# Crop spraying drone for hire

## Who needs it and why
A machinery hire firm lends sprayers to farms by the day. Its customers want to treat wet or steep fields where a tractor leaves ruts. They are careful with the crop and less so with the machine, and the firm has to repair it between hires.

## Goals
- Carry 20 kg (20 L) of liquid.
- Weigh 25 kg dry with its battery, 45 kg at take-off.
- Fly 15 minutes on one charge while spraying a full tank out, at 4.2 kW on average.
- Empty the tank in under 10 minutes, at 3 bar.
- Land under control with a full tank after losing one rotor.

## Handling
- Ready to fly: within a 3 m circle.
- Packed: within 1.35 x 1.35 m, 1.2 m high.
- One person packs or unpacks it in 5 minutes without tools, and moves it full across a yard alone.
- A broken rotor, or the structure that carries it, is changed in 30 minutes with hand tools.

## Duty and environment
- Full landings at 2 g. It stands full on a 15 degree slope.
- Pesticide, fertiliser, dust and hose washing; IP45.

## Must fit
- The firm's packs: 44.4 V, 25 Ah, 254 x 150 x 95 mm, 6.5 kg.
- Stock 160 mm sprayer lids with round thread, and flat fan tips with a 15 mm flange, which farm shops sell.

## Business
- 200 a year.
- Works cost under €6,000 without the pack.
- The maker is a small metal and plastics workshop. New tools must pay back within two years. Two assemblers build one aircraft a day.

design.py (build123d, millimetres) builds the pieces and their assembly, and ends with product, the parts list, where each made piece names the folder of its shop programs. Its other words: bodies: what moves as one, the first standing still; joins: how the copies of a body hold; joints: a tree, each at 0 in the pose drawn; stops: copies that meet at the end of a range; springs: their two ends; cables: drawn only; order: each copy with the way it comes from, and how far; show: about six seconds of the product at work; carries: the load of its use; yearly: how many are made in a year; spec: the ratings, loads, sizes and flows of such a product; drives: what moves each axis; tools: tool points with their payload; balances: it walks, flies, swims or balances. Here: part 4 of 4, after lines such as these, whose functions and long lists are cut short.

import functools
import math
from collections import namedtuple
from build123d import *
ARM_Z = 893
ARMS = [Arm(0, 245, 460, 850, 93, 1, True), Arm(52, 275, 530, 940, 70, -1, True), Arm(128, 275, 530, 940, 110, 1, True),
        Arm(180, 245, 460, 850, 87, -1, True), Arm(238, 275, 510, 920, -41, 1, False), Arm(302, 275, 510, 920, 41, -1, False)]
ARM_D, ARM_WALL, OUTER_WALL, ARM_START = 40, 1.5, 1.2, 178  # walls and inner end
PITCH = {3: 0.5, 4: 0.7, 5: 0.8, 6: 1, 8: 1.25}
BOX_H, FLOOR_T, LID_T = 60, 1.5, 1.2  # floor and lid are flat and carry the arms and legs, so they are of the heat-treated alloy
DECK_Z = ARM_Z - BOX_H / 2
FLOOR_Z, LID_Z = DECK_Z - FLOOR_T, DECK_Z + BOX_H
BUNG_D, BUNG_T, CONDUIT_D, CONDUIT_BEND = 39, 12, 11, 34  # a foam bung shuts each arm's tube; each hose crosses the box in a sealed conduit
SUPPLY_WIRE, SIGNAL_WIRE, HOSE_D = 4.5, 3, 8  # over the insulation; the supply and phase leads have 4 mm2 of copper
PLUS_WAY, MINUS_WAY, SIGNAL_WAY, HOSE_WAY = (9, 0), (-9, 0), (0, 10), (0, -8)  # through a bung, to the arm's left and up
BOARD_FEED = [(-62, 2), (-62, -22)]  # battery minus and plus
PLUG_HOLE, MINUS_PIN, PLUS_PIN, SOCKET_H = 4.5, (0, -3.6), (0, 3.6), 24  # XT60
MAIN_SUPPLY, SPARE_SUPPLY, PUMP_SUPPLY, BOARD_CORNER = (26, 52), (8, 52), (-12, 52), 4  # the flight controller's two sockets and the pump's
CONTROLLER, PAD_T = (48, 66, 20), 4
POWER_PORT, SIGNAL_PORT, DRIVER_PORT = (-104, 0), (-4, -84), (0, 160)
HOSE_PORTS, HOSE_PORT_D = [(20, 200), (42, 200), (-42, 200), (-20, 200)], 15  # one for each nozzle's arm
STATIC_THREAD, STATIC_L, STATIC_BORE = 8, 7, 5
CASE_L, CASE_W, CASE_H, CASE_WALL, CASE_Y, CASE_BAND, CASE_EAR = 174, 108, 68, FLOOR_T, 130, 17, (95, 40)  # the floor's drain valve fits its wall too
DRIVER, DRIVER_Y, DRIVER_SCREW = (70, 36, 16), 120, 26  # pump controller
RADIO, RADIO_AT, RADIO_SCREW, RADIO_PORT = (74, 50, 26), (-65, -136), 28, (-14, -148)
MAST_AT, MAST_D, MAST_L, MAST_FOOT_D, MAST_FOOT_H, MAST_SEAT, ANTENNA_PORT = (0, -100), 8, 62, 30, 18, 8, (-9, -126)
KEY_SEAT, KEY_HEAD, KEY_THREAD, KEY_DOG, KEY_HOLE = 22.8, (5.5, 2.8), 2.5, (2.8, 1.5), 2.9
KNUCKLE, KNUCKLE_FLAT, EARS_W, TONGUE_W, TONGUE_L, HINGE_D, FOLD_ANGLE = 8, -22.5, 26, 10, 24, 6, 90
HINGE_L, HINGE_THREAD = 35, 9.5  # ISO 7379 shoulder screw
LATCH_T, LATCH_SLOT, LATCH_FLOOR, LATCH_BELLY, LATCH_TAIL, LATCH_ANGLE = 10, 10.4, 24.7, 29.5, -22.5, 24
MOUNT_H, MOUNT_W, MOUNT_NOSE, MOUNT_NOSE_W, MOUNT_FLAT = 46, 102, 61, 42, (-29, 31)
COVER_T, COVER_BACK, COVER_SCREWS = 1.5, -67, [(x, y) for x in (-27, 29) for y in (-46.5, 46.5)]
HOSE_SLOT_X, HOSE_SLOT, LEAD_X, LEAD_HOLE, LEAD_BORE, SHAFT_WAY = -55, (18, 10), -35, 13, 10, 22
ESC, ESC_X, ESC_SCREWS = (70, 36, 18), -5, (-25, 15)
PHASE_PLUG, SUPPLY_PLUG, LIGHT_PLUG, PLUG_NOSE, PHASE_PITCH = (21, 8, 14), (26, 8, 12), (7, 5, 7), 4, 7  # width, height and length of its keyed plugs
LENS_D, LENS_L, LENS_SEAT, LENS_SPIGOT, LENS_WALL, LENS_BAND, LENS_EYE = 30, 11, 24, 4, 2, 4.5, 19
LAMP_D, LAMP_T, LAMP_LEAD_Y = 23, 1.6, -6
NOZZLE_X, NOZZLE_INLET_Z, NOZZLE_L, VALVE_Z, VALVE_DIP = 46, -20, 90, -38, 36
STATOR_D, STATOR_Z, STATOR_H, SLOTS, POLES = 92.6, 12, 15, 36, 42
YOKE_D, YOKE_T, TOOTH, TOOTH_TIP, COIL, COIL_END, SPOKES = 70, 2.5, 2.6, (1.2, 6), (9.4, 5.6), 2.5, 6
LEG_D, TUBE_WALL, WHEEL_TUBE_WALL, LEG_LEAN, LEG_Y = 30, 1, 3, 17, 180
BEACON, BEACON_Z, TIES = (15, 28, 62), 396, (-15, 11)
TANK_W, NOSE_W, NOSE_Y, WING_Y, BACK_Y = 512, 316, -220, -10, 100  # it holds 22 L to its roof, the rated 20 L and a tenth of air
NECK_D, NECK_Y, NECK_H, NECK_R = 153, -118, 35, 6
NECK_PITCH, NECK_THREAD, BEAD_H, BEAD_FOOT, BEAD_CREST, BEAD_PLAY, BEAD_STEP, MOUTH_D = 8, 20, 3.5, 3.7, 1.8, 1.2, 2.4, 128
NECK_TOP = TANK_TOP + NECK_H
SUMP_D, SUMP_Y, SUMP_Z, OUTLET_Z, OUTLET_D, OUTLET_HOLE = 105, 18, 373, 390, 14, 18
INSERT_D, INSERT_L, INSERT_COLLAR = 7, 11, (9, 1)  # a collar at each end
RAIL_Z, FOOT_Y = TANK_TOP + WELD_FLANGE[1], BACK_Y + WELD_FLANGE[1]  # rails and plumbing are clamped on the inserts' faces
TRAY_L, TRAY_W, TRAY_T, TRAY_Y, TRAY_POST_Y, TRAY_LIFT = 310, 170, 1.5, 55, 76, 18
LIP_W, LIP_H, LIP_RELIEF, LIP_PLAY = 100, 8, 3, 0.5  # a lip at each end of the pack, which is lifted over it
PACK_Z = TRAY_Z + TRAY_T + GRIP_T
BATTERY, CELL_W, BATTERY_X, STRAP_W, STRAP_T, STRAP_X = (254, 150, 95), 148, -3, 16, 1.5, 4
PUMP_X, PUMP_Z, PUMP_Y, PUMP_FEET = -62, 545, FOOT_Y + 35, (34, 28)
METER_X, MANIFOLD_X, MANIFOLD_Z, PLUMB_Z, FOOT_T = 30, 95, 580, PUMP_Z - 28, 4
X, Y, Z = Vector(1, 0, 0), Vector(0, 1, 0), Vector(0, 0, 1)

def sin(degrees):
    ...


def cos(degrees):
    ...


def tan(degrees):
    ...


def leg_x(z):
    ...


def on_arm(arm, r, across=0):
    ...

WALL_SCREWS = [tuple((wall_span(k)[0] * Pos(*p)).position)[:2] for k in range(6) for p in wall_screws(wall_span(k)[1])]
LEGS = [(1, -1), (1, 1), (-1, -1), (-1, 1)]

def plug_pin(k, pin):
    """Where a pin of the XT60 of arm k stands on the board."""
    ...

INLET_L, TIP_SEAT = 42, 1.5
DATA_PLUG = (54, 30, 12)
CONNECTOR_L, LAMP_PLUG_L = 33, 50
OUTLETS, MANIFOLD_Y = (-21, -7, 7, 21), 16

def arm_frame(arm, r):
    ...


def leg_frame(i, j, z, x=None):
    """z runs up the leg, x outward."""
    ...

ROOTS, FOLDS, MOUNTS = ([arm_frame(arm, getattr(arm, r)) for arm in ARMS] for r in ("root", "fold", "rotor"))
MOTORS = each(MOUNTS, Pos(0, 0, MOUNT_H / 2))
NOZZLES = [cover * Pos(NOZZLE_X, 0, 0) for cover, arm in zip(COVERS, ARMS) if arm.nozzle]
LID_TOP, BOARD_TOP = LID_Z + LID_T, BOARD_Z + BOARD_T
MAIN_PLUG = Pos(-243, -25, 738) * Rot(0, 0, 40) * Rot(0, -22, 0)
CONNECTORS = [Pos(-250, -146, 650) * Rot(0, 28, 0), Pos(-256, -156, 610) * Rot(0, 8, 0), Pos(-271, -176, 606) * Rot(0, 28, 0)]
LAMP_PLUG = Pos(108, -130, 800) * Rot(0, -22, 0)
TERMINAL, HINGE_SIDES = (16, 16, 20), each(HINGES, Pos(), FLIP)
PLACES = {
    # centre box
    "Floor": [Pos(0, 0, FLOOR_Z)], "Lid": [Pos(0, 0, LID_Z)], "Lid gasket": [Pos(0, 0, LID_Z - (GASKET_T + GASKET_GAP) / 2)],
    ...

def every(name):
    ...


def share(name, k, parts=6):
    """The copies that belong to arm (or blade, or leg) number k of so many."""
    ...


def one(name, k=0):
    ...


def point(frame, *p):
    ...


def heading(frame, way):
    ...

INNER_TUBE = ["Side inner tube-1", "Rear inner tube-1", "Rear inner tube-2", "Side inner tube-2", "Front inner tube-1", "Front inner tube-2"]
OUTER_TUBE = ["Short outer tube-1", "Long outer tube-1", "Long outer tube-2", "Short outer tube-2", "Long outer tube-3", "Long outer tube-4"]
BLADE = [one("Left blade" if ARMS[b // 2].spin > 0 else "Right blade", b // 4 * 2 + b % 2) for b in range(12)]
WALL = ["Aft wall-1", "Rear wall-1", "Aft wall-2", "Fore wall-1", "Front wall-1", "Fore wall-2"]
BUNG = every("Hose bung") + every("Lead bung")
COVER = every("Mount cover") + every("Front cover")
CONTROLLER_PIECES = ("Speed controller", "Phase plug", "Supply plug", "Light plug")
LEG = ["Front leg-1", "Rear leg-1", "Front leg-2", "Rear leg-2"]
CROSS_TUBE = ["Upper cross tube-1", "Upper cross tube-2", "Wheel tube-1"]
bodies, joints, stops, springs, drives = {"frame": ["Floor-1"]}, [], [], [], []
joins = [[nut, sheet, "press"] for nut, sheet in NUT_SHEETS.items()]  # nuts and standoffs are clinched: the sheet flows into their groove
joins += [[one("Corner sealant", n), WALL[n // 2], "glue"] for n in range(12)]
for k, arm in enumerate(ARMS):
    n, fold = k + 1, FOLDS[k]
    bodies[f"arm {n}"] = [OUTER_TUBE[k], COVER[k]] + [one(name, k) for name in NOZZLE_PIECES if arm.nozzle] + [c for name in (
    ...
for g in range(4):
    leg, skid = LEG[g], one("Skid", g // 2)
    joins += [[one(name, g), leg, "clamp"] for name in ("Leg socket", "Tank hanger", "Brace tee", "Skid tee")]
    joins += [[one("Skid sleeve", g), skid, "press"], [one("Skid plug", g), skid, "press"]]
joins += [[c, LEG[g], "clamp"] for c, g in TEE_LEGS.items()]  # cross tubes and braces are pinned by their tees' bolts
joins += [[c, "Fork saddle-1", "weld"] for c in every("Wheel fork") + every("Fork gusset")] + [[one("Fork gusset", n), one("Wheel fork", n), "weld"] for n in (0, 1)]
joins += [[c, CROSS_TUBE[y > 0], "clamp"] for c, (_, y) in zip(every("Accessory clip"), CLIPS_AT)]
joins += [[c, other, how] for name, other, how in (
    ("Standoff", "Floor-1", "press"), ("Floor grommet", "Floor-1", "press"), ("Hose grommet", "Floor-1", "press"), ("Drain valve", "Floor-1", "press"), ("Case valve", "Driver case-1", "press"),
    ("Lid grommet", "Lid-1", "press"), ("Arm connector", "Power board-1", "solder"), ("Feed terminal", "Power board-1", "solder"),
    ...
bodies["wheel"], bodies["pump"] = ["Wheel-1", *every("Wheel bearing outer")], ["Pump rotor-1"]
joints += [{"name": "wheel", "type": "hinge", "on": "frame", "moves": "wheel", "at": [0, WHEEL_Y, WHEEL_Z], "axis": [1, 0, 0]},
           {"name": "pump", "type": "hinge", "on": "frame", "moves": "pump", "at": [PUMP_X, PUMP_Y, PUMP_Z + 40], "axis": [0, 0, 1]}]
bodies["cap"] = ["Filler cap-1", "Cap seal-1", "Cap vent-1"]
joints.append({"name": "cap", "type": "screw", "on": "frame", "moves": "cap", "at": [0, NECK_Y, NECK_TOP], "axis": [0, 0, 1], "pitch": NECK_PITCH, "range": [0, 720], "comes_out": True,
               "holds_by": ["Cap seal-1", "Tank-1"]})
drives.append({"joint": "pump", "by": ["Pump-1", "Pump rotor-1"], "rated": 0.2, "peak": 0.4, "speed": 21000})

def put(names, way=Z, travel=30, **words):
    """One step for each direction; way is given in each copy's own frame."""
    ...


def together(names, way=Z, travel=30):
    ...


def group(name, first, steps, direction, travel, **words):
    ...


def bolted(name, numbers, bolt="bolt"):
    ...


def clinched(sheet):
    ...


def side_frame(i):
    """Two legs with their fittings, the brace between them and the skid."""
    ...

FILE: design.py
def arm_steps(k):
    fold, out = FOLDS[k], heading(FOLDS[k], X)
    lower, upper = ([one("Motor bearing outer", 2 * k + n), one("Motor bearing inner", 2 * k + n)] for n in (0, 1))
    bell = put(one("Motor shaft", k), Z, 55) + put(one("Bell mesh", k), -Z) + put(one("Magnet ring", k), -Z)
    motor = (together(lower, -Z) + put(one("Motor spacer", k)) + put(one("Bearing spring", k)) + together(upper) + put(one("Stator", k), Z, 35) + group(f"bell {k + 1}", one("Motor bell", k), bell, Z, 45)
             + put(one("Shaft washer", k)) + put(one("Shaft screw", k)))
    cover = together([one(name, k) for name in CONTROLLER_PIECES]) + put(share("Controller screw", k))
    if ARMS[k].nozzle:
        cover += put(one("Nozzle holder", k), -Z) + put(one("Nozzle screw", k)) + put(one("Hose fitting", k)) + put(one("Nozzle tip", k), -Z) + put(one("Nozzle cap", k), -Z, 40)
    inner = put(INNER_TUBE[k], -X, 80) + put(one("Inner key screw", k)) + put(share("Inner pinch screw", k)) + put(share("Brake pin", k), Z, 12) + put(share("Brake plate", k), X, 25)
    back = [-v for v in out]
    return (put(one("Motor grommet", k)) + group(f"motor {k + 1}", one("Motor base", k), motor, Z, 30) + put(share("Motor screw", k), Z, 50)
            + group(f"lamp {k + 1}", one("Lamp lens", k), put(one("Lamp board", k), -Z), out, 20)
            + group(f"cover {k + 1}", COVER[k], cover, -Z, 30) + put(share("Cover screw", k))
            + put(OUTER_TUBE[k], -X, 60) + put(one("Mount key screw", k)) + put(share("Mount clamp screw", k))
            + put(one("Outer fold", k), -X, 60) + put(one("Outer key screw", k)) + put(one("Outer pinch screw", k)) + put(one("Catch pin", k)) + put(one("Hinge bush", k), Z, 12) + put(share("Brake lining", k), Z, 10)
            + group(f"inner arm {k + 1}", one("Inner fold", k), inner, back, 30) + put(one("Hinge pin", k), Z, 50)
            + [step for name in ("Hinge sleeve", "Hinge springs", "Hinge washer", "Hinge nut") for step in put(one(name, k))]
            + put(one("Latch spring", k), Z, 35) + put(one("Latch", k)) + put(one("Latch pin", k)))


def propeller_steps(k):
    blades = [step for b in (2 * k, 2 * k + 1) for step in group(f"blade {b + 1}", one("Blade insert", b), put(BLADE[b], X, 50), Z, 30)]
    return (put(share("Blade bush", k)) + put(share("Wave washer", k)) + put(share("Lower blade washer", k)) + blades
            + put(share("Upper blade washer", k)) + put(one("Hub plate", k)) + bolted("Blade", [2 * k, 2 * k + 1]))


def wheel_steps():
    bearings = [[one("Wheel bearing outer", n), one("Wheel bearing inner", n)] for n in (0, 1)]
    wheel = together(bearings[0]) + put("Bearing spacer-1", -Z, 60) + together(bearings[1]) + put(every("Wheel spacer"))
    fork = put("Wheel fork-1") + put("Wheel fork-2", -Z) + put(every("Fork gusset"), Y)
    return (group("fork", "Fork saddle-1", fork, X, 370) + bolted("Fork", [0, 1]) + group("wheel", "Wheel-1", wheel, Y, 100)
            + put("Axle bolt-1", Z, 120) + put("Axle nut-1"))


tank_steps = ([step for pair in zip(every("Tank boss"), every("Tank insert")) for step in together(list(pair))]
              + put("Port plug-1") + put("Drain plug-1") + put("Outlet grommet-1") + put("Tank outlet-1", Z, 70)
              + put("Tank rail-1") + put("Tank rail-2", -Z) + put(every("Rail screw")) + put(every("Tray spacer"))
              + put("Battery tray-1") + put(every("Tray screw"), Z, 40) + put(every("Battery grip"))
              + together(["Pump-1", "Pump rotor-1"], Y) + put("Flow meter-1", Y) + put("Manifold-1", Y) + put(every("Plumbing screw"))
              + group("cap", "Filler cap-1", put("Cap seal-1", -Z) + put("Cap vent-1"), Z, 30, lead=NECK_PITCH, at=[0, NECK_Y, NECK_TOP]))
board_steps = put(every("Arm connector")) + put(every("Feed terminal")) + put("Damping pad-1") + put("Flight controller-1")
box_steps = clinched("Floor-1") + put(every("Standoff"), -Z) + put(every("Floor grommet")) + put(every("Hose grommet")) + put(every("Drain valve"))
box_steps += put(every("Root socket"), Z, 70) + put(every("Socket screw")[:12]) + put(every("Tube clamp"), Z, 70) + put(every("Clamp screw")[:12])
for k in range(6):
    box_steps += group(f"wall {k + 1}", WALL[k], clinched(WALL[k]), Z, 70)
box_steps += put(share("Wall screw", 0, 2)) + [{"put": every("Corner sealant"), "in_place": "poured"}]
box_steps += (put(every("Lid post"), Z, 70) + put(every("Post screw")) + put("Pump driver-1") + put(every("Driver screw")) + group("driver case", "Driver case-1", put("Case valve-1"), -Z, 30) + put(every("Case screw"))
              + group("power board", "Power board-1", board_steps, Z, 60) + put(every("Board screw")))
lid_steps = put(every("Lid grommet")) + put("Static vent-1") + put("Vent nut-1") + put("Radio-1") + put(every("Radio screw")) + put("Mast foot-1") + put("Mast screw-1") + put("Mast-1", X) + put("Antenna-1")

order = [{"put": [LEG[2]]}, *side_frame(1)]
for j in (0, 1):
    order += put(CROSS_TUBE[j], X, 40)
order += [{"put": [clip], "from": [1, 0, 0], "travel": 520} for clip in every("Accessory clip")] + bolted("Clip", [0, 1, 2])
shelf_screws = [{"put": [one("Shelf screw", g)], "path": [[0, 0, -30], [0, j * 160, 0]]} for g, (_, j) in enumerate(LEGS)]
order += group("wheel set", "Wheel tube-1", wheel_steps(), X, 40) + group("tank", "Tank-1", tank_steps, X, 300) + shelf_screws[2:]
order += group("right side", LEG[0], side_frame(0), X, 150) + bolted("Cross tee", range(4)) + bolted("Wheel tee", range(2)) + put(every("Tee screw"), Z, 12) + shelf_screws[:2]
order += group("box", "Floor-1", box_steps, Z, 100) + put(every("Leg socket screw"), Z, 70)
for k in range(6):
    order += group(f"arm {k + 1}", one("Motor mount", k), arm_steps(k), heading(FOLDS[k], X), 140)
    order += put(one("Root key screw", k)) + put(one("Root pinch screw", k)) + put(one("Clamp bolt", k), Z, 50) + put(BUNG[k], -Z, 20)
order += put("Lid gasket-1") + put(every("Gasket shim")[:len(WALL_SCREWS)]) + group("lid", "Lid-1", lid_steps, Z, 30)
order += put(every("Socket screw")[12:]) + put(share("Wall screw", 1, 2)) + put(every("Clamp screw")[12:])
order += put("Hatch gasket-1") + put(every("Gasket shim")[len(WALL_SCREWS):]) + put("Hatch-1") + put(every("Hatch screw"))
order += put("Status lamp-1", X) + [{"put": every("Cable tie"), "in_place": "tied"}]
order += [{"put": ["Battery-1", "Battery head-1", "Battery data plug-1"], "path": [[0, 0, LIP_H - 1], [-600, 0, 0]]}, {"put": ["Battery strap-1"], "in_place": "tied"}]
order += put("Main plug-1", -X, 60) + [{"put": [c], "from": [0, -1, 0], "travel": 12} for c in [*every("Lead connector"), "Lamp plug-1"]]
for k in range(6):
    order += group(f"propeller {k + 1}", one("Propeller hub", k), propeller_steps(k), Z, 30) + put(share("Hub screw", k), Z, 40)


# ---------------------------------------------------------------- cables and hoses
SPIRAL_R, INNER_QUARTERS, OUTER_QUARTERS, PHASE_BEND = 12, 7, 9, 14


def smooth(points, first=None, last=None):
    """Points of a smooth run, each with its direction."""
    points, run = [Vector(*p) for p in points], []
    for n, p in enumerate(points):
        way = (p - points[max(n - 1, 0)]).normalized() if n else Vector()
        way += (points[n + 1] - p).normalized() if n + 1 < len(points) else Vector()
        run.append((p, Vector(first) if n == 0 and first else Vector(last) if n + 1 == len(points) and last else way))
    return run


def bent(points, radius):
    """The same for straight runs between corners, each rounded to that radius."""
    points = [Vector(*p) for p in points]
    ways = [(b - a).normalized() for a, b in zip(points, points[1:])]
    run = [(points[0], ways[0])]
    for corner, before, after in zip(points[1:], ways, ways[1:]):
        half = before.get_angle(after) / 2
        run += [(corner - before * radius * tan(half), before), (corner + (after - before).normalized() * (radius / cos(half) - radius), before + after), (corner + after * radius * tan(half), after)]
    return run + [(points[-1], ways[-1])]


def cable(d, finish, fixed, moving=(), body=None):
    through = [[on, [round(v, 2) for v in p], [round(v, 3) for v in way.normalized()]] for on, run in (("frame", fixed), (body, moving)) for p, way in run]
    return {"d": d, "finish": finish, "through": through}


def route(d, finish, points, first=None, last=None):
    return cable(d, finish, smooth(points, first, last))


def in_arm(k, r, way):
    return point(arm_frame(ARMS[k], r), 0, *way)


def arm_cable(k, d, finish, box, way, pod):
    """From its run in the box through the bung, then in a loose spiral through both tubes to its run in the pod. It has 70 mm of slack and more, of which the fold takes 65."""
    arm, angle, out, spirals = ARMS[k], math.degrees(math.atan2(way[1], way[0])), heading(FOLDS[k], X), []
    for start, end, quarters in ((ARM_START + BUNG_T + 24, arm.fold - 20, INNER_QUARTERS), (arm.fold + 20, arm.rotor - 116, OUTER_QUARTERS)):
        spirals.append(smooth([in_arm(k, start + (end - start) * n / quarters, (SPIRAL_R * cos(angle + 90 * n), SPIRAL_R * sin(angle + 90 * n))) for n in range(quarters + 1)], out, out))
        angle += 90 * quarters
    return cable(d, finish, box + [(Vector(in_arm(k, ARM_START + BUNG_T, way)), Vector(out))] + spirals[0], spirals[1] + pod, f"arm {k + 1}")


def laid(d, finish, points):
    """Straight runs with bends of three diameters."""
    return cable(d, finish, bent(points, 3 * d))


# Rails: 44.4 V (50.4 charged) from the 12-cell pack (25 Ah; in hover 171 A full and 77 A empty; 360 A peak) through the anti-spark plug, which is the isolator, to the power board, where a diode clamps surges.
#   Red is plus and black minus, on the same pole at both ends of each plug.
#   The pack's own protection opens on a short circuit; the motors' leads have no fuse, which would drop the aircraft, but each controller limits its current.
#   Each arm: XT60 J1 to J6 -> two 4 mm2 leads -> supply plug -> 80 A speed controller -> phase plug -> three 4 mm2 leads -> stator (60 A peak); its 12 V output -> light plug -> lamp board.
#   Pump: J8, fused 10 A -> pump driver -> pump (3 A).
#   The flight controller runs on either of two supplies, each with its own converter, 2 A fuse and locking plug: 5 V 3 A at J7 (five ways), and 12 V 1.5 A at J9 (four ways).
#   What hangs on it has branches with resettable fuses: 5 V 0.75 A for antenna, flow meter and status lamp, and 12 V 0.5 A for the radio.
# Signals: the flight controller's outputs 1 to 6 reach the speed controllers, output 7 the pump driver; it reads the pack's cells and current at the data plug.
#   The motors have no encoder or brake. They are disarmed by radio, and when the link is lost the aircraft returns and lands.
# The leads in a pod are long enough to be plugged in while its cover hangs 40 below it; their contacts click into the plugs once they are threaded.
# Sealant fills each grommet round its leads and grips them, and beds the walls on the floor and the tubes in their sockets
RED, DARK, GREY, YELLOW, GREEN, PALE = "#c8202c rubber", "black rubber", "grey rubber", "#d9a520 rubber", "#4f9a4a rubber", "#e8ecef plastic"
cables, FC_TOP = [], BOARD_TOP + PAD_T + CONTROLLER[2]
for k, arm in enumerate(ARMS):
    mount, body, out = MOUNTS[k], f"arm {k + 1}", heading(FOLDS[k], X)
    for d, finish, way, start, rise in ((SUPPLY_WIRE, RED, PLUS_WAY, Vector(*plug_pin(k, PLUS_PIN), BOARD_TOP + SOCKET_H), 17), (SUPPLY_WIRE, DARK, MINUS_WAY, Vector(*plug_pin(k, MINUS_PIN), BOARD_TOP + SOCKET_H), 17),
                                        (SIGNAL_WIRE, GREY, SIGNAL_WAY, Vector(*on_arm(arm, 18), FC_TOP), 23)):
        top, bung_face = start + Z * rise, in_arm(k, ARM_START - 2, way)
        box = bent([start, top, in_arm(k, ARM_START - 50, (way[0], top.Z - ARM_Z - 2)), in_arm(k, ARM_START - 14, way), bung_face], 3.2 * d)
        cables.append(arm_cable(k, d, finish, box, way, smooth([point(mount, -78, way[0] * 1.2, way[1] / 2 - 5), point(PLACES["Supply plug"][k], way[0], 0, SUPPLY_PLUG[2])], None, out)))
    for n in (-1, 0, 1):  # phases
        x, y, side = 2.6 * cos(270 - 120 * n), 2.6 * sin(270 - 120 * n), 36 + 4.6 * n
        px, py, pz = (mount.inverse() * PLACES["Phase plug"][k] * Pos(n * PHASE_PITCH, 0, PHASE_PLUG[2])).position
        loop = [(px, py, pz), (px, side, pz), (LEAD_X + x, side, pz), (LEAD_X + x, y, pz), (LEAD_X + x, y, MOUNT_H / 2 + 2), (LEAD_X + x - 2, y, MOUNT_H / 2 + STATOR_Z - COIL_END)]
        cables.append(cable(SUPPLY_WIRE, DARK, [], bent([point(mount, *p) for p in loop], PHASE_BEND), body))
    px, py, pz = (mount.inverse() * PLACES["Light plug"][k] * Pos(0, 0, LIGHT_PLUG[2])).position
    loop = [(px, py, pz), (px + 9, py, pz), (px + 9, -28, pz + 4), (20, -36, 0), (20, -22, 12), (38, -8, 10), (42, 0, LAMP_LEAD_Y), (MOUNT_NOSE - LENS_SPIGOT - LAMP_T, 0, LAMP_LEAD_Y)]
    cables.append(cable(2.5, RED, [], bent([point(mount, *p) for p in loop], 7.5), body))
    if arm.nozzle:  # the delivery hose is unbroken from the manifold to the nozzle; a leak in the box runs down its conduit and out under the floor
        (x, y), side, outlet = HOSE_PORTS[k], math.copysign(1, out[0]), MANIFOLD_X + OUTLETS[(2, 3, 0, 1)[k]]
        level, mouth = DECK_Z + CONDUIT_BEND + 3, (x, y, FLOOR_Z - 6)
        turns = [(x, x * tan(arm.heading), ARM_Z + HOSE_WAY[1])] if arm.heading % 180 else [(x, 138, ARM_Z + HOSE_WAY[1] + 4), (side * 146, 0, ARM_Z + HOSE_WAY[1])]
        conduit = [mouth, (x, y, level), *turns]
        cables.append(cable(CONDUIT_D, DARK, bent([*conduit, in_arm(k, ARM_START + BUNG_T, HOSE_WAY)], CONDUIT_BEND)))
        riser = smooth([(outlet, FOOT_Y + MANIFOLD_Y, MANIFOLD_Z + 22), (outlet - 6, BACK_Y + 52, 668), (x + 8, y - 8, 775), (x, y, 830)], Z, Z)
        inlet = NOZZLE_INLET_Z - MOUNT_H / 2 - COVER_T
        pod = bent([point(mount, x, 0, z) for x, z in ((-90, -10), (HOSE_SLOT_X - 10, -10), (HOSE_SLOT_X + 20, inlet), (NOZZLE_X - INLET_L - 15, inlet))], 3.2 * HOSE_D)
        cables.append(arm_cable(k, HOSE_D, PALE, riser + bent([*conduit, in_arm(k, ARM_START - 2, HOSE_WAY)], CONDUIT_BEND), HOSE_WAY, pod))
for finish, side, (x, y) in ((RED, -1, BOARD_FEED[1]), (DARK, 1, BOARD_FEED[0])):  # 16 mm2 battery leads
    z, pole = PACK_Z + 38 - 14 * side, 6 * side
    cables += [laid(8, finish, [(BATTERY_X - BATTERY[0] / 2 - 18, TRAY_Y + pole, z), (-186 - pole, TRAY_Y + pole, z), (-212 - pole, -92, 705 + pole), point(MAIN_PLUG, -64, 0, pole), point(MAIN_PLUG, -23, 0, pole)]),
               laid(8, finish, [point(MAIN_PLUG, 23, 0, pole), point(MAIN_PLUG, 42, 0, pole), (-180, 0, 792 + 5 * side), (POWER_PORT[0], 5 * side, 834), (POWER_PORT[0], 5 * side, BOARD_TOP + 16),
                                (x - TERMINAL[0] / 2, y, BOARD_TOP + 16)])]
for n, finish in enumerate((YELLOW, DARK, GREEN)):  # cell voltages, temperature and current from the pack
    x = SIGNAL_PORT[0] - 5 + 4 * n
    cables.append(route(3.5, finish, [(x, -CONTROLLER[1] / 2, FC_TOP - 8), (x, -66, FC_TOP - 9), (x, SIGNAL_PORT[1] + 4, DECK_Z + 4), (x, SIGNAL_PORT[1] + 4, FLOOR_Z - 10), (x + 8, -40, 826),
                                      (STRAP_X + 10 + 4 * n, TRAY_Y - 36, 814), (STRAP_X + 12 + 4 * n, TRAY_Y - 6, PACK_Z + BATTERY[2] + DATA_PLUG[2])], -Y, -Z))
for n, finish in enumerate((YELLOW, GREEN)):  # to the connector of the status lamp
    x, y = SIGNAL_PORT[0] + 3 * n + 1, SIGNAL_PORT[1] - 5
    cables.append(route(3, finish, [(x + 8, -CONTROLLER[1] / 2, FC_TOP - 4), (x + 4, -72, FC_TOP - 5), (x, y, DECK_Z + 4), (x + 1, y, FLOOR_Z - 4), (x + 18, y - 8, 845 + 3 * n), (62, -112, 843 + 3 * n),
                                    (94 + 2 * n, -126, 822 + 2 * n), point(LAMP_PLUG, 3 * n - 1.5, 0, 0)], -Y, heading(LAMP_PLUG, -Z)))
CASE_BACK, DRIVER_BACK, FC_BACK = CASE_Y + CASE_W / 2, DRIVER_Y + DRIVER[1] / 2, CONTROLLER[1] / 2

cables += [
    route(3, DARK, [point(LAMP_PLUG, 0, 0, -LAMP_PLUG_L), *[(leg_x(z), -LEG_Y + y, z) for z, y in ((700, 30), (655, 27), (600, 18), (500, 18))], point(leg_frame(1, -1, BEACON_Z), 15, 13, 65),
                    point(leg_frame(1, -1, BEACON_Z), 19, 4, BEACON[2] / 2)],
          heading(LAMP_PLUG, -Z)),
    # the pack's balance and charge leads
    *[route(d, finish, [(BATTERY_X - BATTERY[0] / 2 - 18, TRAY_Y - 12 + 5 * n, PACK_Z + 11), (-180 - 4 * n, TRAY_Y - 36 + 3 * n, 696), (-196 - 4 * n, -60, 690), (-226 - 3 * n, -118 - 4 * n, 684),
                        point(CONNECTORS[n], 0, 0, 14), point(CONNECTORS[n], 0, 0, 0)], -X) for n, d, finish in ((0, 6, "#e4dcc8 rubber"), (1, 3, DARK), (2, 3, DARK))],
    # the flight controller's two supplies, the radio and the antenna
    *[route(3, RED, [(x, y, BOARD_TOP + 8), (x - 4, FC_BACK, FC_TOP - 3)], Z, -Y) for x, y in (MAIN_SUPPLY, SPARE_SUPPLY)],
    laid(4, DARK, [(RADIO_PORT[0], -26, FC_TOP), (RADIO_PORT[0], -26, FC_TOP + 13), (*RADIO_PORT, FC_TOP + 13), (*RADIO_PORT, LID_TOP + 15), (RADIO_AT[0] + RADIO[0] / 2, RADIO_PORT[1], LID_TOP + 15)]),
    laid(4.5, DARK, [(-4, -28, FC_TOP), (-4, -28, FC_TOP + 14), (*ANTENNA_PORT, FC_TOP + 14), (*ANTENNA_PORT, 976), (-26, -156, 996), (-54, -148, 1011), (-32, -130, 1012)]),
    # pump: supply, signal, phases; flow meter
    laid(4.5, RED, [(*PUMP_SUPPLY, BOARD_TOP + 6), (*PUMP_SUPPLY, BOARD_TOP + 21), (-4, DRIVER_PORT[1], BOARD_TOP + 21), (-4, DRIVER_PORT[1], FLOOR_Z - 13), (-4, DRIVER_BACK, FLOOR_Z - 13)]),
    route(2.5, GREY, [(-2, FC_BACK, FC_TOP - 4), (1, DRIVER_PORT[1] - 24, FC_TOP - 6), (3, DRIVER_PORT[1], DECK_Z + 2), (3, DRIVER_PORT[1] - 3, FLOOR_Z - 6), (3, DRIVER_BACK, FLOOR_Z - 12)], Y, -Y),
    route(5, DARK, [(-20, DRIVER_BACK, FLOOR_Z - 8), (-2, CASE_BACK - 10, FLOOR_Z - 7), (-2, CASE_BACK + 8, FLOOR_Z - 7), (-8, CASE_BACK + 34, 820), (-20, 196, 690), (-6, PUMP_Y + 12, 604), (PUMP_X + 26, PUMP_Y, PUMP_Z + 22)], Y, -X),
    route(2.5, DARK, [(13, FC_BACK, FC_TOP - 2), (7, DRIVER_PORT[1] - 18, FC_TOP - 6), (5, DRIVER_PORT[1] + 3, DECK_Z + 2), (4, CASE_BACK - 10, FLOOR_Z - 5), (2.6, CASE_BACK + 8, FLOOR_Z - 5), (4, CASE_BACK + 32, 820),
                      (4, 200, 690), (METER_X - 6, PUMP_Y + 8, 590), (METER_X, PUMP_Y - 6, PLUMB_Z + 18)], Y, -Z),
    # 12 mm suction hose, then pump to meter to manifold
    laid(12, PALE, [(0, SUMP_Y + SUMP_D / 2 + 26, OUTLET_Z), (0, PUMP_Y + 4, OUTLET_Z), (-64, PUMP_Y + 4, 420), (-146, PUMP_Y, 452), (-146, PUMP_Y, PLUMB_Z), (PUMP_X - 45, PUMP_Y, PLUMB_Z)]),
    route(HOSE_D, PALE, [(PUMP_X + 45, PUMP_Y, PLUMB_Z), (METER_X - 30, PUMP_Y, PLUMB_Z)]),
    route(HOSE_D, PALE, [(METER_X + 30, PUMP_Y, PLUMB_Z), (MANIFOLD_X - 10, PUMP_Y - 10, PLUMB_Z + 13), (MANIFOLD_X, FOOT_Y + MANIFOLD_Y, MANIFOLD_Z - 22)], X, Z)]


# ---------------------------------------------------------------- the product
def made(folder, material, finish, **words):
    return {"folder": folder, "material": material, "finish": finish, **words}


def unit(name, finish, grams, **words):
    return {"bought": name, "finish": finish, "grams": grams, **words}


def stainless(name, finish="stainless steel"):
    """Grade A2, since the spray reaches everywhere."""
    return {"bought": name, "material": "stainless steel 304", "finish": finish}


def male(d, start, end, pitch=None):
    return {"male": True, "d": d, "pitch": pitch or PITCH[d], "from": list(start), "to": list(end)}


def female(d, start, end, pitch=None):
    return {**male(d, start, end, pitch), "male": False}


def all_arms(joint, value):
    return {f"{joint} {k + 1}": value for k in range(6)}


BAR, STRONG, SHEET, NYLON = "aluminium 6061-T6", "aluminium 7075-T6", "aluminium 5052-H32", "PA6-GF30"
BRONZE, TURNED_STEEL, SHEET_STEEL = "phosphor bronze", "stainless steel 303", "stainless steel 304"
BLUE, DEEP_BLUE, BLACK, GRAPHITE = "#58a8d8 anodised aluminium", "#1c92c6 anodised aluminium", "#202226 anodised aluminium", "#454a54 anodised aluminium"
PLASTIC, NATURAL, RUBBER, FOAM, DARK_STEEL = "#1e2023 plastic", "#eceff5 plastic", "black rubber", "#26282b foam", "blackened steel"
MOTOR_KIT = "frameless outer-rotor motor kit 9215, 36 slots 42 poles, 100 rpm/V, 44.4 V 2700 W"
ESC_UNIT = "brushless speed controller 12S 80 A with 12 V lamp output, potted, with its keyed plugs"
PUMP_UNIT = "brushless motor 48 V 80 W with diaphragm pump head, 5 L/min, 5 bar"
BOSS_UNIT = "blind spin-weld boss for polyethylene tanks, HDPE with M5 brass insert, flange 26"
PACK_UNIT = "lithium polymer pack 12S 44.4 V 25 Ah 1110 Wh with protection, thermistor and current sensor"
KEY_SCREW = unit("slotted pan head screw with full dog point, like DIN 922, M4 x 2.5, dog 2.8 x 1.5", DARK_STEEL, 0.8, material="stainless steel 304", threads=[male(4, (0, 0, 0), (0, 0, -KEY_THREAD))])

product = {
    "name": "Six-rotor crop spraying drone",
    "yearly": 200,
    "pieces": {
        "Floor": made("floor", BAR, DEEP_BLUE),
        "Lid": made("lid", BAR, DEEP_BLUE),
        "Lid gasket": made("lid_gasket", "foam", FOAM),
        "Gasket shim": unit("shim ring DIN 988 3 x 6 x 1", "stainless steel", 0.2, material="stainless steel 304"),
        "Corner sealant": unit("bead of polyurethane sealant", RUBBER, 0.2, material="rubber"),
        "Lid post": unit("hexagon spacer M3 x 60, tapped at both ends", "aluminium", 4, material=BAR, threads=[female(3, (0, 0, 0), (0, 0, 8)), female(3, (0, 0, BOX_H), (0, 0, BOX_H - 8))]),
        "Post screw": stainless("ISO7380 M3x8", DARK_STEEL),
        "Hatch gasket": made("hatch_gasket", "foam", FOAM),
        "Hatch": made("hatch", SHEET, DEEP_BLUE),
        "Hatch screw": stainless("ISO7380 M3x10", DARK_STEEL),
        "Aft wall": made("aft_wall", SHEET, DEEP_BLUE),
        "Rear wall": made("rear_wall", SHEET, DEEP_BLUE),
        "Fore wall": made("fore_wall", SHEET, DEEP_BLUE),
        "Front wall": made("front_wall", SHEET, DEEP_BLUE),
        "Clinch nut": {"bought": "CLINCH M3"},
        "Wall screw": stainless("ISO7380 M3x6", DARK_STEEL),
        "Root socket": made("root_socket", BAR, BLACK),
        "Socket screw": stainless("ISO4762 M4x10", DARK_STEEL),
        "Root pinch screw": stainless("ISO4762 M4x12", DARK_STEEL),
        "Root key screw": KEY_SCREW,
        "Tube clamp": made("tube_clamp", BAR, BLACK),
        "Clamp bolt": stainless("ISO4762 M4x16", DARK_STEEL),
        "Clamp screw": stainless("ISO7380 M4x10", DARK_STEEL),
        "Hose bung": made("hose_bung", "foam", FOAM),
        "Lead bung": made("lead_bung", "foam", FOAM),
        "Hose grommet": unit("rubber grommet 15 x 11", RUBBER, 1, material="rubber EPDM"),
        "Drain valve": unit("snap-in duckbill drain valve 6 mm", RUBBER, 0.2, material="rubber EPDM"),
        "Standoff": {"bought": "STANDOFF M3x8"},
        "Power board": made("power_board", "FR4", "black plastic"),
        "Board screw": stainless("ISO7380 M3x6", DARK_STEEL),
        "Arm connector": unit("XT60 board socket with its keyed plug, 60 A", "#f2c318 plastic", 7),
        "Feed terminal": unit("solder-in power terminal with cable lug, 400 A", "brass", 22),
        "Damping pad": made("damping_pad", "foam", "dark grey foam"),
        "Flight controller": unit("agricultural flight controller 3 W with redundant supply inputs 5 V and 12 V, three IMUs and two barometers", BLACK, 85),
        "Floor grommet": unit("rubber grommet 28 x 22", RUBBER, 3, material="rubber EPDM"),
        "Lid grommet": unit("rubber grommet 10 x 6", RUBBER, 1, material="rubber EPDM"),
        "Pump driver": unit("brushless pump controller 63 V 10 A, potted", BLACK, 55, threads=[female(3, (x, 0, 0), (x, 0, 6)) for x in (-DRIVER_SCREW, DRIVER_SCREW)]),
        "Driver screw": stainless("ISO7380 M3x6", DARK_STEEL),
        "Driver case": made("driver_case", "ASA", "#c3d0de plastic"),
        "Case valve": unit("snap-in duckbill drain valve 6 mm", RUBBER, 0.2, material="rubber EPDM"),
        "Case screw": stainless("ISO4762 M3x6", DARK_STEEL),
        "Static vent": unit("hooded breather vent M8 with water-repellent mesh and face seal, IP45, 60 mL/min at 1 Pa", "stainless steel", 4, material="stainless steel 304",
                            threads=[male(STATIC_THREAD, (0, 0, 0), (0, 0, -STATIC_L))]),
        "Vent nut": stainless("ISO4035 M8"),
        "Radio": unit("2.4 GHz control and telemetry receiver 12 V 2 W", BLACK, 70, threads=[female(3, (x, 0, 0), (x, 0, 6)) for x in (-RADIO_SCREW, RADIO_SCREW)]),
        "Radio screw": stainless("ISO7380 M3x6", DARK_STEEL),
        "Mast foot": made("mast_foot", BAR, BLACK),
        "Mast screw": stainless("ISO7380 M5x10", DARK_STEEL),
        "Mast": made("mast", BAR, BLACK),
        "Antenna": unit("GNSS antenna with compass 5 V 0.5 W", "white plastic", 55),
        "Side inner tube": made("side_inner_tube", BAR, BLUE),
        "Rear inner tube": made("rear_inner_tube", BAR, BLUE),
        "Front inner tube": made("front_inner_tube", BAR, BLUE),
        "Short outer tube": made("short_outer_tube", BAR, BLUE),
        "Long outer tube": made("long_outer_tube", BAR, BLUE),
        "Inner fold": made("inner_fold", BAR, BLACK),
        "Outer fold": made("outer_fold", BAR, BLACK),
        "Latch": made("latch", STRONG, BLACK),
        "Latch spring": made("latch_spring", "stainless spring steel 301", "stainless steel"),
        "Hinge pin": unit("shoulder screw 6 x 35 with M5 thread", "stainless steel", 11, material="stainless steel 304", threads=[male(5, (0, 0, -HINGE_L), (0, 0, -HINGE_L - HINGE_THREAD))]),
        "Hinge bush": unit("plain bronze bush 6 x 8 x 10", "bronze", 1.9, material=BRONZE),
        "Brake lining": unit("friction washer 15 x 6.2 x 1 of woven brake lining, friction 0.35 dry and 0.25 wet", "#4a4038 plastic", 0.3, material="phenolic laminate"),
        "Brake plate": made("brake_plate", SHEET_STEEL, "stainless steel"),
        "Brake pin": stainless("ISO2338 3x8"),
        "Hinge sleeve": made("hinge_sleeve", TURNED_STEEL, "stainless steel"),
        "Hinge springs": unit("twelve disc spring washers 12.5 x 6.2 x 0.7 in four nests, free height 9.6, 2 kN at 8.7", "stainless steel", 6, material="stainless spring steel 301"),
        "Hinge washer": stainless("ISO7089 M5"),
        "Hinge nut": stainless("ISO7040 M5"),
        "Latch pin": stainless("ISO2338 5x20"),
        "Catch pin": stainless("ISO2338 5x20"),
        "Inner pinch screw": stainless("ISO4762 M4x12", DARK_STEEL),
        "Outer pinch screw": stainless("ISO4762 M4x12", DARK_STEEL),
        "Inner key screw": KEY_SCREW,
        "Outer key screw": KEY_SCREW,
        "Motor mount": made("motor_mount", BAR, BLACK),
        "Mount clamp screw": stainless("ISO4762 M3x16", DARK_STEEL),
        "Mount key screw": KEY_SCREW,
        "Mount cover": made("mount_cover", STRONG, BLACK),
        "Front cover": made("front_cover", STRONG, BLACK),
        "Cover screw": stainless("ISO7380 M3x8", DARK_STEEL),
        "Speed controller": unit(ESC_UNIT, BLACK, 90, threads=[female(3, (x - ESC_X, 0, 0), (x - ESC_X, 0, 6)) for x in ESC_SCREWS]),
        "Phase plug": unit(ESC_UNIT, "#f2c318 plastic", 6),
        "Supply plug": unit(ESC_UNIT, "#f2c318 plastic", 6),
        "Light plug": unit(ESC_UNIT, "white plastic", 0.5),
        "Controller screw": stainless("ISO7380 M3x6", DARK_STEEL),
        "Lamp lens": made("lamp_lens", "PC", "#c8283c plastic"),
        "Lamp board": made("lamp_board", "FR4", "white plastic"),
        "Nozzle holder": unit("sprayer nozzle holder with diaphragm check valve 0.7 bar and brass mounting insert", PLASTIC, 38, material="acetal (POM)", threads=[female(6, (0, 0, 0), (0, 0, -11)), female(10, (-INLET_L, 0, NOZZLE_INLET_Z), (8 - INLET_L, 0, NOZZLE_INLET_Z), 1), male(20, (0, 0, 12 - NOZZLE_L), (0, 0, -NOZZLE_L), 1.5)]),
        "Nozzle screw": stainless("ISO7380 M6x10"),
        "Nozzle cap": unit("sprayer nozzle cap M20 x 1.5", "#10a37f plastic", 8, material="acetal (POM)", threads=[female(20, (0, 0, 0), (0, 0, 12), 1.5)]),
        "Nozzle tip": unit("flat fan spray tip 110-015 with screen, 0.6 L/min at 3 bar", "#10a37f plastic", 2, material="acetal (POM)"),
        "Hose fitting": unit("push-in fitting M10 x 1 for 8 mm hose", "#e6e2cf plastic", 5, material="acetal (POM)", threads=[male(10, (0, 0, 0), (0, 0, -7), 1)]),
        "Motor grommet": unit("rubber grommet 13 x 10", RUBBER, 1, material="rubber EPDM"),
        "Motor base": made("motor_base", BAR, BLACK),
        "Stator": unit(MOTOR_KIT, "copper", 325),
        "Motor screw": stainless("ISO4762 M4x10", DARK_STEEL),
        "Motor bearing outer": {"bought": "BEARING 6001"},
        "Motor bearing inner": {"bought": "BEARING 6001"},
        "Bearing spring": unit("bearing preload wave spring washer 27.5 x 22 x 0.3, free height 2.8, 60 N at 1.5", "stainless steel", 0.6, material="stainless spring steel 301"),
        "Motor spacer": made("motor_spacer", BAR, "aluminium"),
        "Magnet ring": unit(MOTOR_KIT, BLACK, 145),
        "Motor bell": made("motor_bell", BAR, BLACK),
        "Bell mesh": unit("ring of woven mesh 93.6 x 82.2, openings 0.8, wire 0.2", "stainless steel", 0.8, material="stainless steel 304"),
        "Motor shaft": made("motor_shaft", TURNED_STEEL, "stainless steel"),
        "Shaft washer": stainless("ISO7089 M8"),
        "Shaft screw": stainless("ISO7380 M8x12", DARK_STEEL),
        "Propeller hub": made("propeller_hub", BAR, GRAPHITE),
        "Hub plate": made("hub_plate", BAR, GRAPHITE),
        "Hub screw": stainless("ISO4762 M3x40", DARK_STEEL),
        "Left blade": made("left_blade", NYLON, "#4a505c plastic"),
        "Right blade": made("right_blade", NYLON, "#4a505c plastic"),
        "Blade insert": made("blade_insert", BRONZE, "bronze"),
        "Blade bush": made("blade_bush", TURNED_STEEL, "stainless steel"),
        "Lower blade washer": unit("nylon shim washer 26 x 8.2 x 0.5", NATURAL, 0.3, material="PA6"),
        "Upper blade washer": unit("nylon shim washer 26 x 8.2 x 0.5", NATURAL, 0.3, material="PA6"),
        "Wave washer": unit("wave spring washer 17 x 8.4 x 0.2, free height 1.6, 63 N at 0.7", "stainless steel", 0.4, material="stainless spring steel 301"),
        "Blade bolt": stainless("ISO7380 M5x30", DARK_STEEL),
        "Blade nut": stainless("ISO7040 M5", DARK_STEEL),
        "Leg socket": made("leg_socket", BAR, BLACK),
        "Leg socket screw": stainless("ISO7380 M4x10", DARK_STEEL),
        "Leg pinch screw": stainless("ISO4762 M4x12", DARK_STEEL),
        "Front leg": made("front_leg", BAR, BLUE),
        "Rear leg": made("rear_leg", BAR, BLUE),
        "Skid": made("skid", BAR, BLUE),
        "Skid sleeve": made("skid_sleeve", "foam", FOAM),
        "Skid plug": unit("ribbed end plug for 30 x 1 tube", PLASTIC, 5, material="TPE"),
        "Upper cross tube": made("upper_cross_tube", BAR, BLUE),
        "Wheel tube": made("wheel_tube", BAR, BLUE),
        "Side brace": made("side_brace", BAR, BLUE),
        "Cross tee": made("cross_tee", BAR, BLACK),
        "Cross tee bolt": stainless("ISO7380 M4x35"),
        "Cross tee nut": stainless("ISO10511 M4"),
        "Wheel tee": made("wheel_tee", BAR, BLACK),
        "Wheel tee bolt": stainless("ISO7380 M6x40"),
        "Wheel tee nut": stainless("ISO7040 M6"),
        "Brace tee": made("brace_tee", NYLON, PLASTIC),
        "Brace tee bolt": stainless("ISO7380 M4x35"),
        "Brace tee nut": stainless("ISO10511 M4"),
        "Skid tee": made("skid_tee", NYLON, PLASTIC),
        "Skid tee bolt": stainless("ISO7380 M4x45"),
        "Skid tee nut": stainless("ISO10511 M4"),
        "Tee screw": stainless("TAPPING 2.9x6.5"),
        "Tank hanger": made("tank_hanger", NYLON, PLASTIC),
        "Hanger screw": stainless("TAPPING 2.9x6.5"),
        "Hanger bolt": stainless("ISO7380 M4x16", DARK_STEEL),
        "Hanger nut": stainless("ISO10511 M4", DARK_STEEL),
        "Accessory clip": made("accessory_clip", NYLON, PLASTIC),
        "Clip bolt": stainless("ISO7380 M4x16"),
        "Clip nut": stainless("ISO10511 M4"),
        "Fork saddle": made("fork_saddle", BAR, BLUE),
        "Wheel fork": made("wheel_fork", SHEET, BLUE),
        "Fork gusset": made("fork_gusset", SHEET, BLUE),
        "Fork bolt": stainless("ISO7380 M6x40"),
        "Fork nut": stainless("ISO7040 M6"),
        "Wheel": unit("foam-filled wheel 138 x 65 with seats for 608 bearings", RUBBER, 260, material="PA6"),
        "Bearing spacer": made("bearing_spacer", BAR, "aluminium"),
        "Wheel spacer": made("wheel_spacer", BAR, BLACK),
        "Wheel bearing outer": {"bought": "BEARING 608"},
        "Wheel bearing inner": {"bought": "BEARING 608"},
        "Axle bolt": stainless("ISO4762 M8x110"),
        "Axle nut": stainless("ISO7040 M8"),
        "Status lamp": unit("LED status module 5 V 1 W", PLASTIC, 20),
        "Cable tie": unit("cable tie 4.6 x 200", PLASTIC, 1, material="PA6", flexible=True),
        "Tank": made("tank", "HDPE", NATURAL),
        "Tank boss": unit(BOSS_UNIT, NATURAL, 2.2, material="HDPE"),
        "Tank insert": unit(BOSS_UNIT, "brass", 2.3, material="brass C360", threads=[female(5, (0, 0, 0), (0, 0, -INSERT_L))]),
        "Cap seal": made("cap_seal", "foam", FOAM),
        "Filler cap": unit("sprayer tank lid 160 mm with moulded round thread", PLASTIC, 95, material="HDPE"),
        "Cap vent": unit("push-in breather valve 8 mm", PLASTIC, 1, material="rubber EPDM"),
        "Port plug": unit("push-in sealing plug 22 mm", "#aaaba3 plastic", 4, material="rubber EPDM"),
        "Drain plug": unit("push-in sealing plug 22 mm with pull tab", NATURAL, 4, material="rubber EPDM"),
        "Outlet grommet": unit("top-hat sealing grommet 18 x 14", RUBBER, 1, material="rubber EPDM"),
        "Tank outlet": unit("push-in tank outlet with 50 mesh strainer for 12 mm hose", PLASTIC, 12, material="PP"),
        "Tank rail": made("tank_rail", STRONG, BLACK),
        "Rail screw": stainless("ISO7380 M5x16"),
        "Shelf screw": stainless("ISO4762 M4x10", DARK_STEEL),
        "Tray spacer": made("tray_spacer", BAR, BLACK),
        "Battery tray": made("battery_tray", SHEET, BLACK),
        "Tray screw": stainless("ISO7380 M4x25", DARK_STEEL),
        "Battery grip": made("battery_grip", "rubber EPDM", RUBBER),
        "Pump": unit(PUMP_UNIT, PLASTIC, 290),
        "Pump rotor": unit(PUMP_UNIT, BLACK, 60),
        "Flow meter": unit("pulse flow meter 0.2 to 6 L/min 5 V", "white plastic", 40, material="acetal (POM)"),
        "Manifold": unit("push-in manifold, one to four, for 8 mm hose", PLASTIC, 30, material="acetal (POM)"),
        "Plumbing screw": stainless("ISO7380 M5x12"),
        "Battery": unit(PACK_UNIT, "#5b6b80 plastic", 6350),
        "Battery head": unit(PACK_UNIT, PLASTIC, 130),
        "Battery data plug": unit(PACK_UNIT, PLASTIC, 20),
        "Battery strap": unit("hook-and-loop battery strap 16 mm", "#c8202c fabric", 12, material="fabric"),
        "Main plug": unit("anti-spark battery plug pair 180 A, 400 A peak", "#f0a850 plastic", 45),
        "Lead connector": unit("sealed lead connector", PLASTIC, 7),
        "Lamp plug": unit("sealed four-pole plug pair", PLASTIC, 14),
    },
    "bodies": bodies, "joins": joins, "joints": joints, "stops": stops, "springs": springs, "drives": drives, "cables": cables, "order": order,
    "balances": True,
    "tools": [{"on": "Tank-1", "at": [0, -25, 545], "payload_kg": 20}],
    "carries": [{"on": ["Tank-1"], "newtons": 200}],
    "show": [{"move": all_arms("latch", LATCH_ANGLE), "seconds": 0.3}, {"move": all_arms("fold", FOLD_ANGLE), "seconds": 1.1}, {"move": all_arms("fold", 0), "seconds": 1.1},
             {"move": all_arms("latch", 0), "seconds": 0.3}, {"light": True, "seconds": 0.3}, {"move": {**all_arms("rotor", 2160), "pump": 1800}, "seconds": 3, "steady": True}],
    # The watts are the brief's mean for a flight that sprays its load out. At the real mass it is 4.55 kW: 7.6 full, 3.4 empty.
    "spec": {"grams": 25000, "volts": 44.4, "watts": 4200, "run_hours": 0.25, "ip": 45,
             "flows": [{"of": "water", "bar": 3, "in": point(NOZZLES[0], -INLET_L - 12, 0, NOZZLE_INLET_Z), "out": point(NOZZLES[0], 0, 0, -NOZZLE_L - 20), "bore": 1}],
             "loads": [{"on": one("Motor mount", k), "newtons": 150, "way": [0, 0, 1], "at": point(MOTORS[k], 0, 0, 0)} for k in (0, 4)]},
}
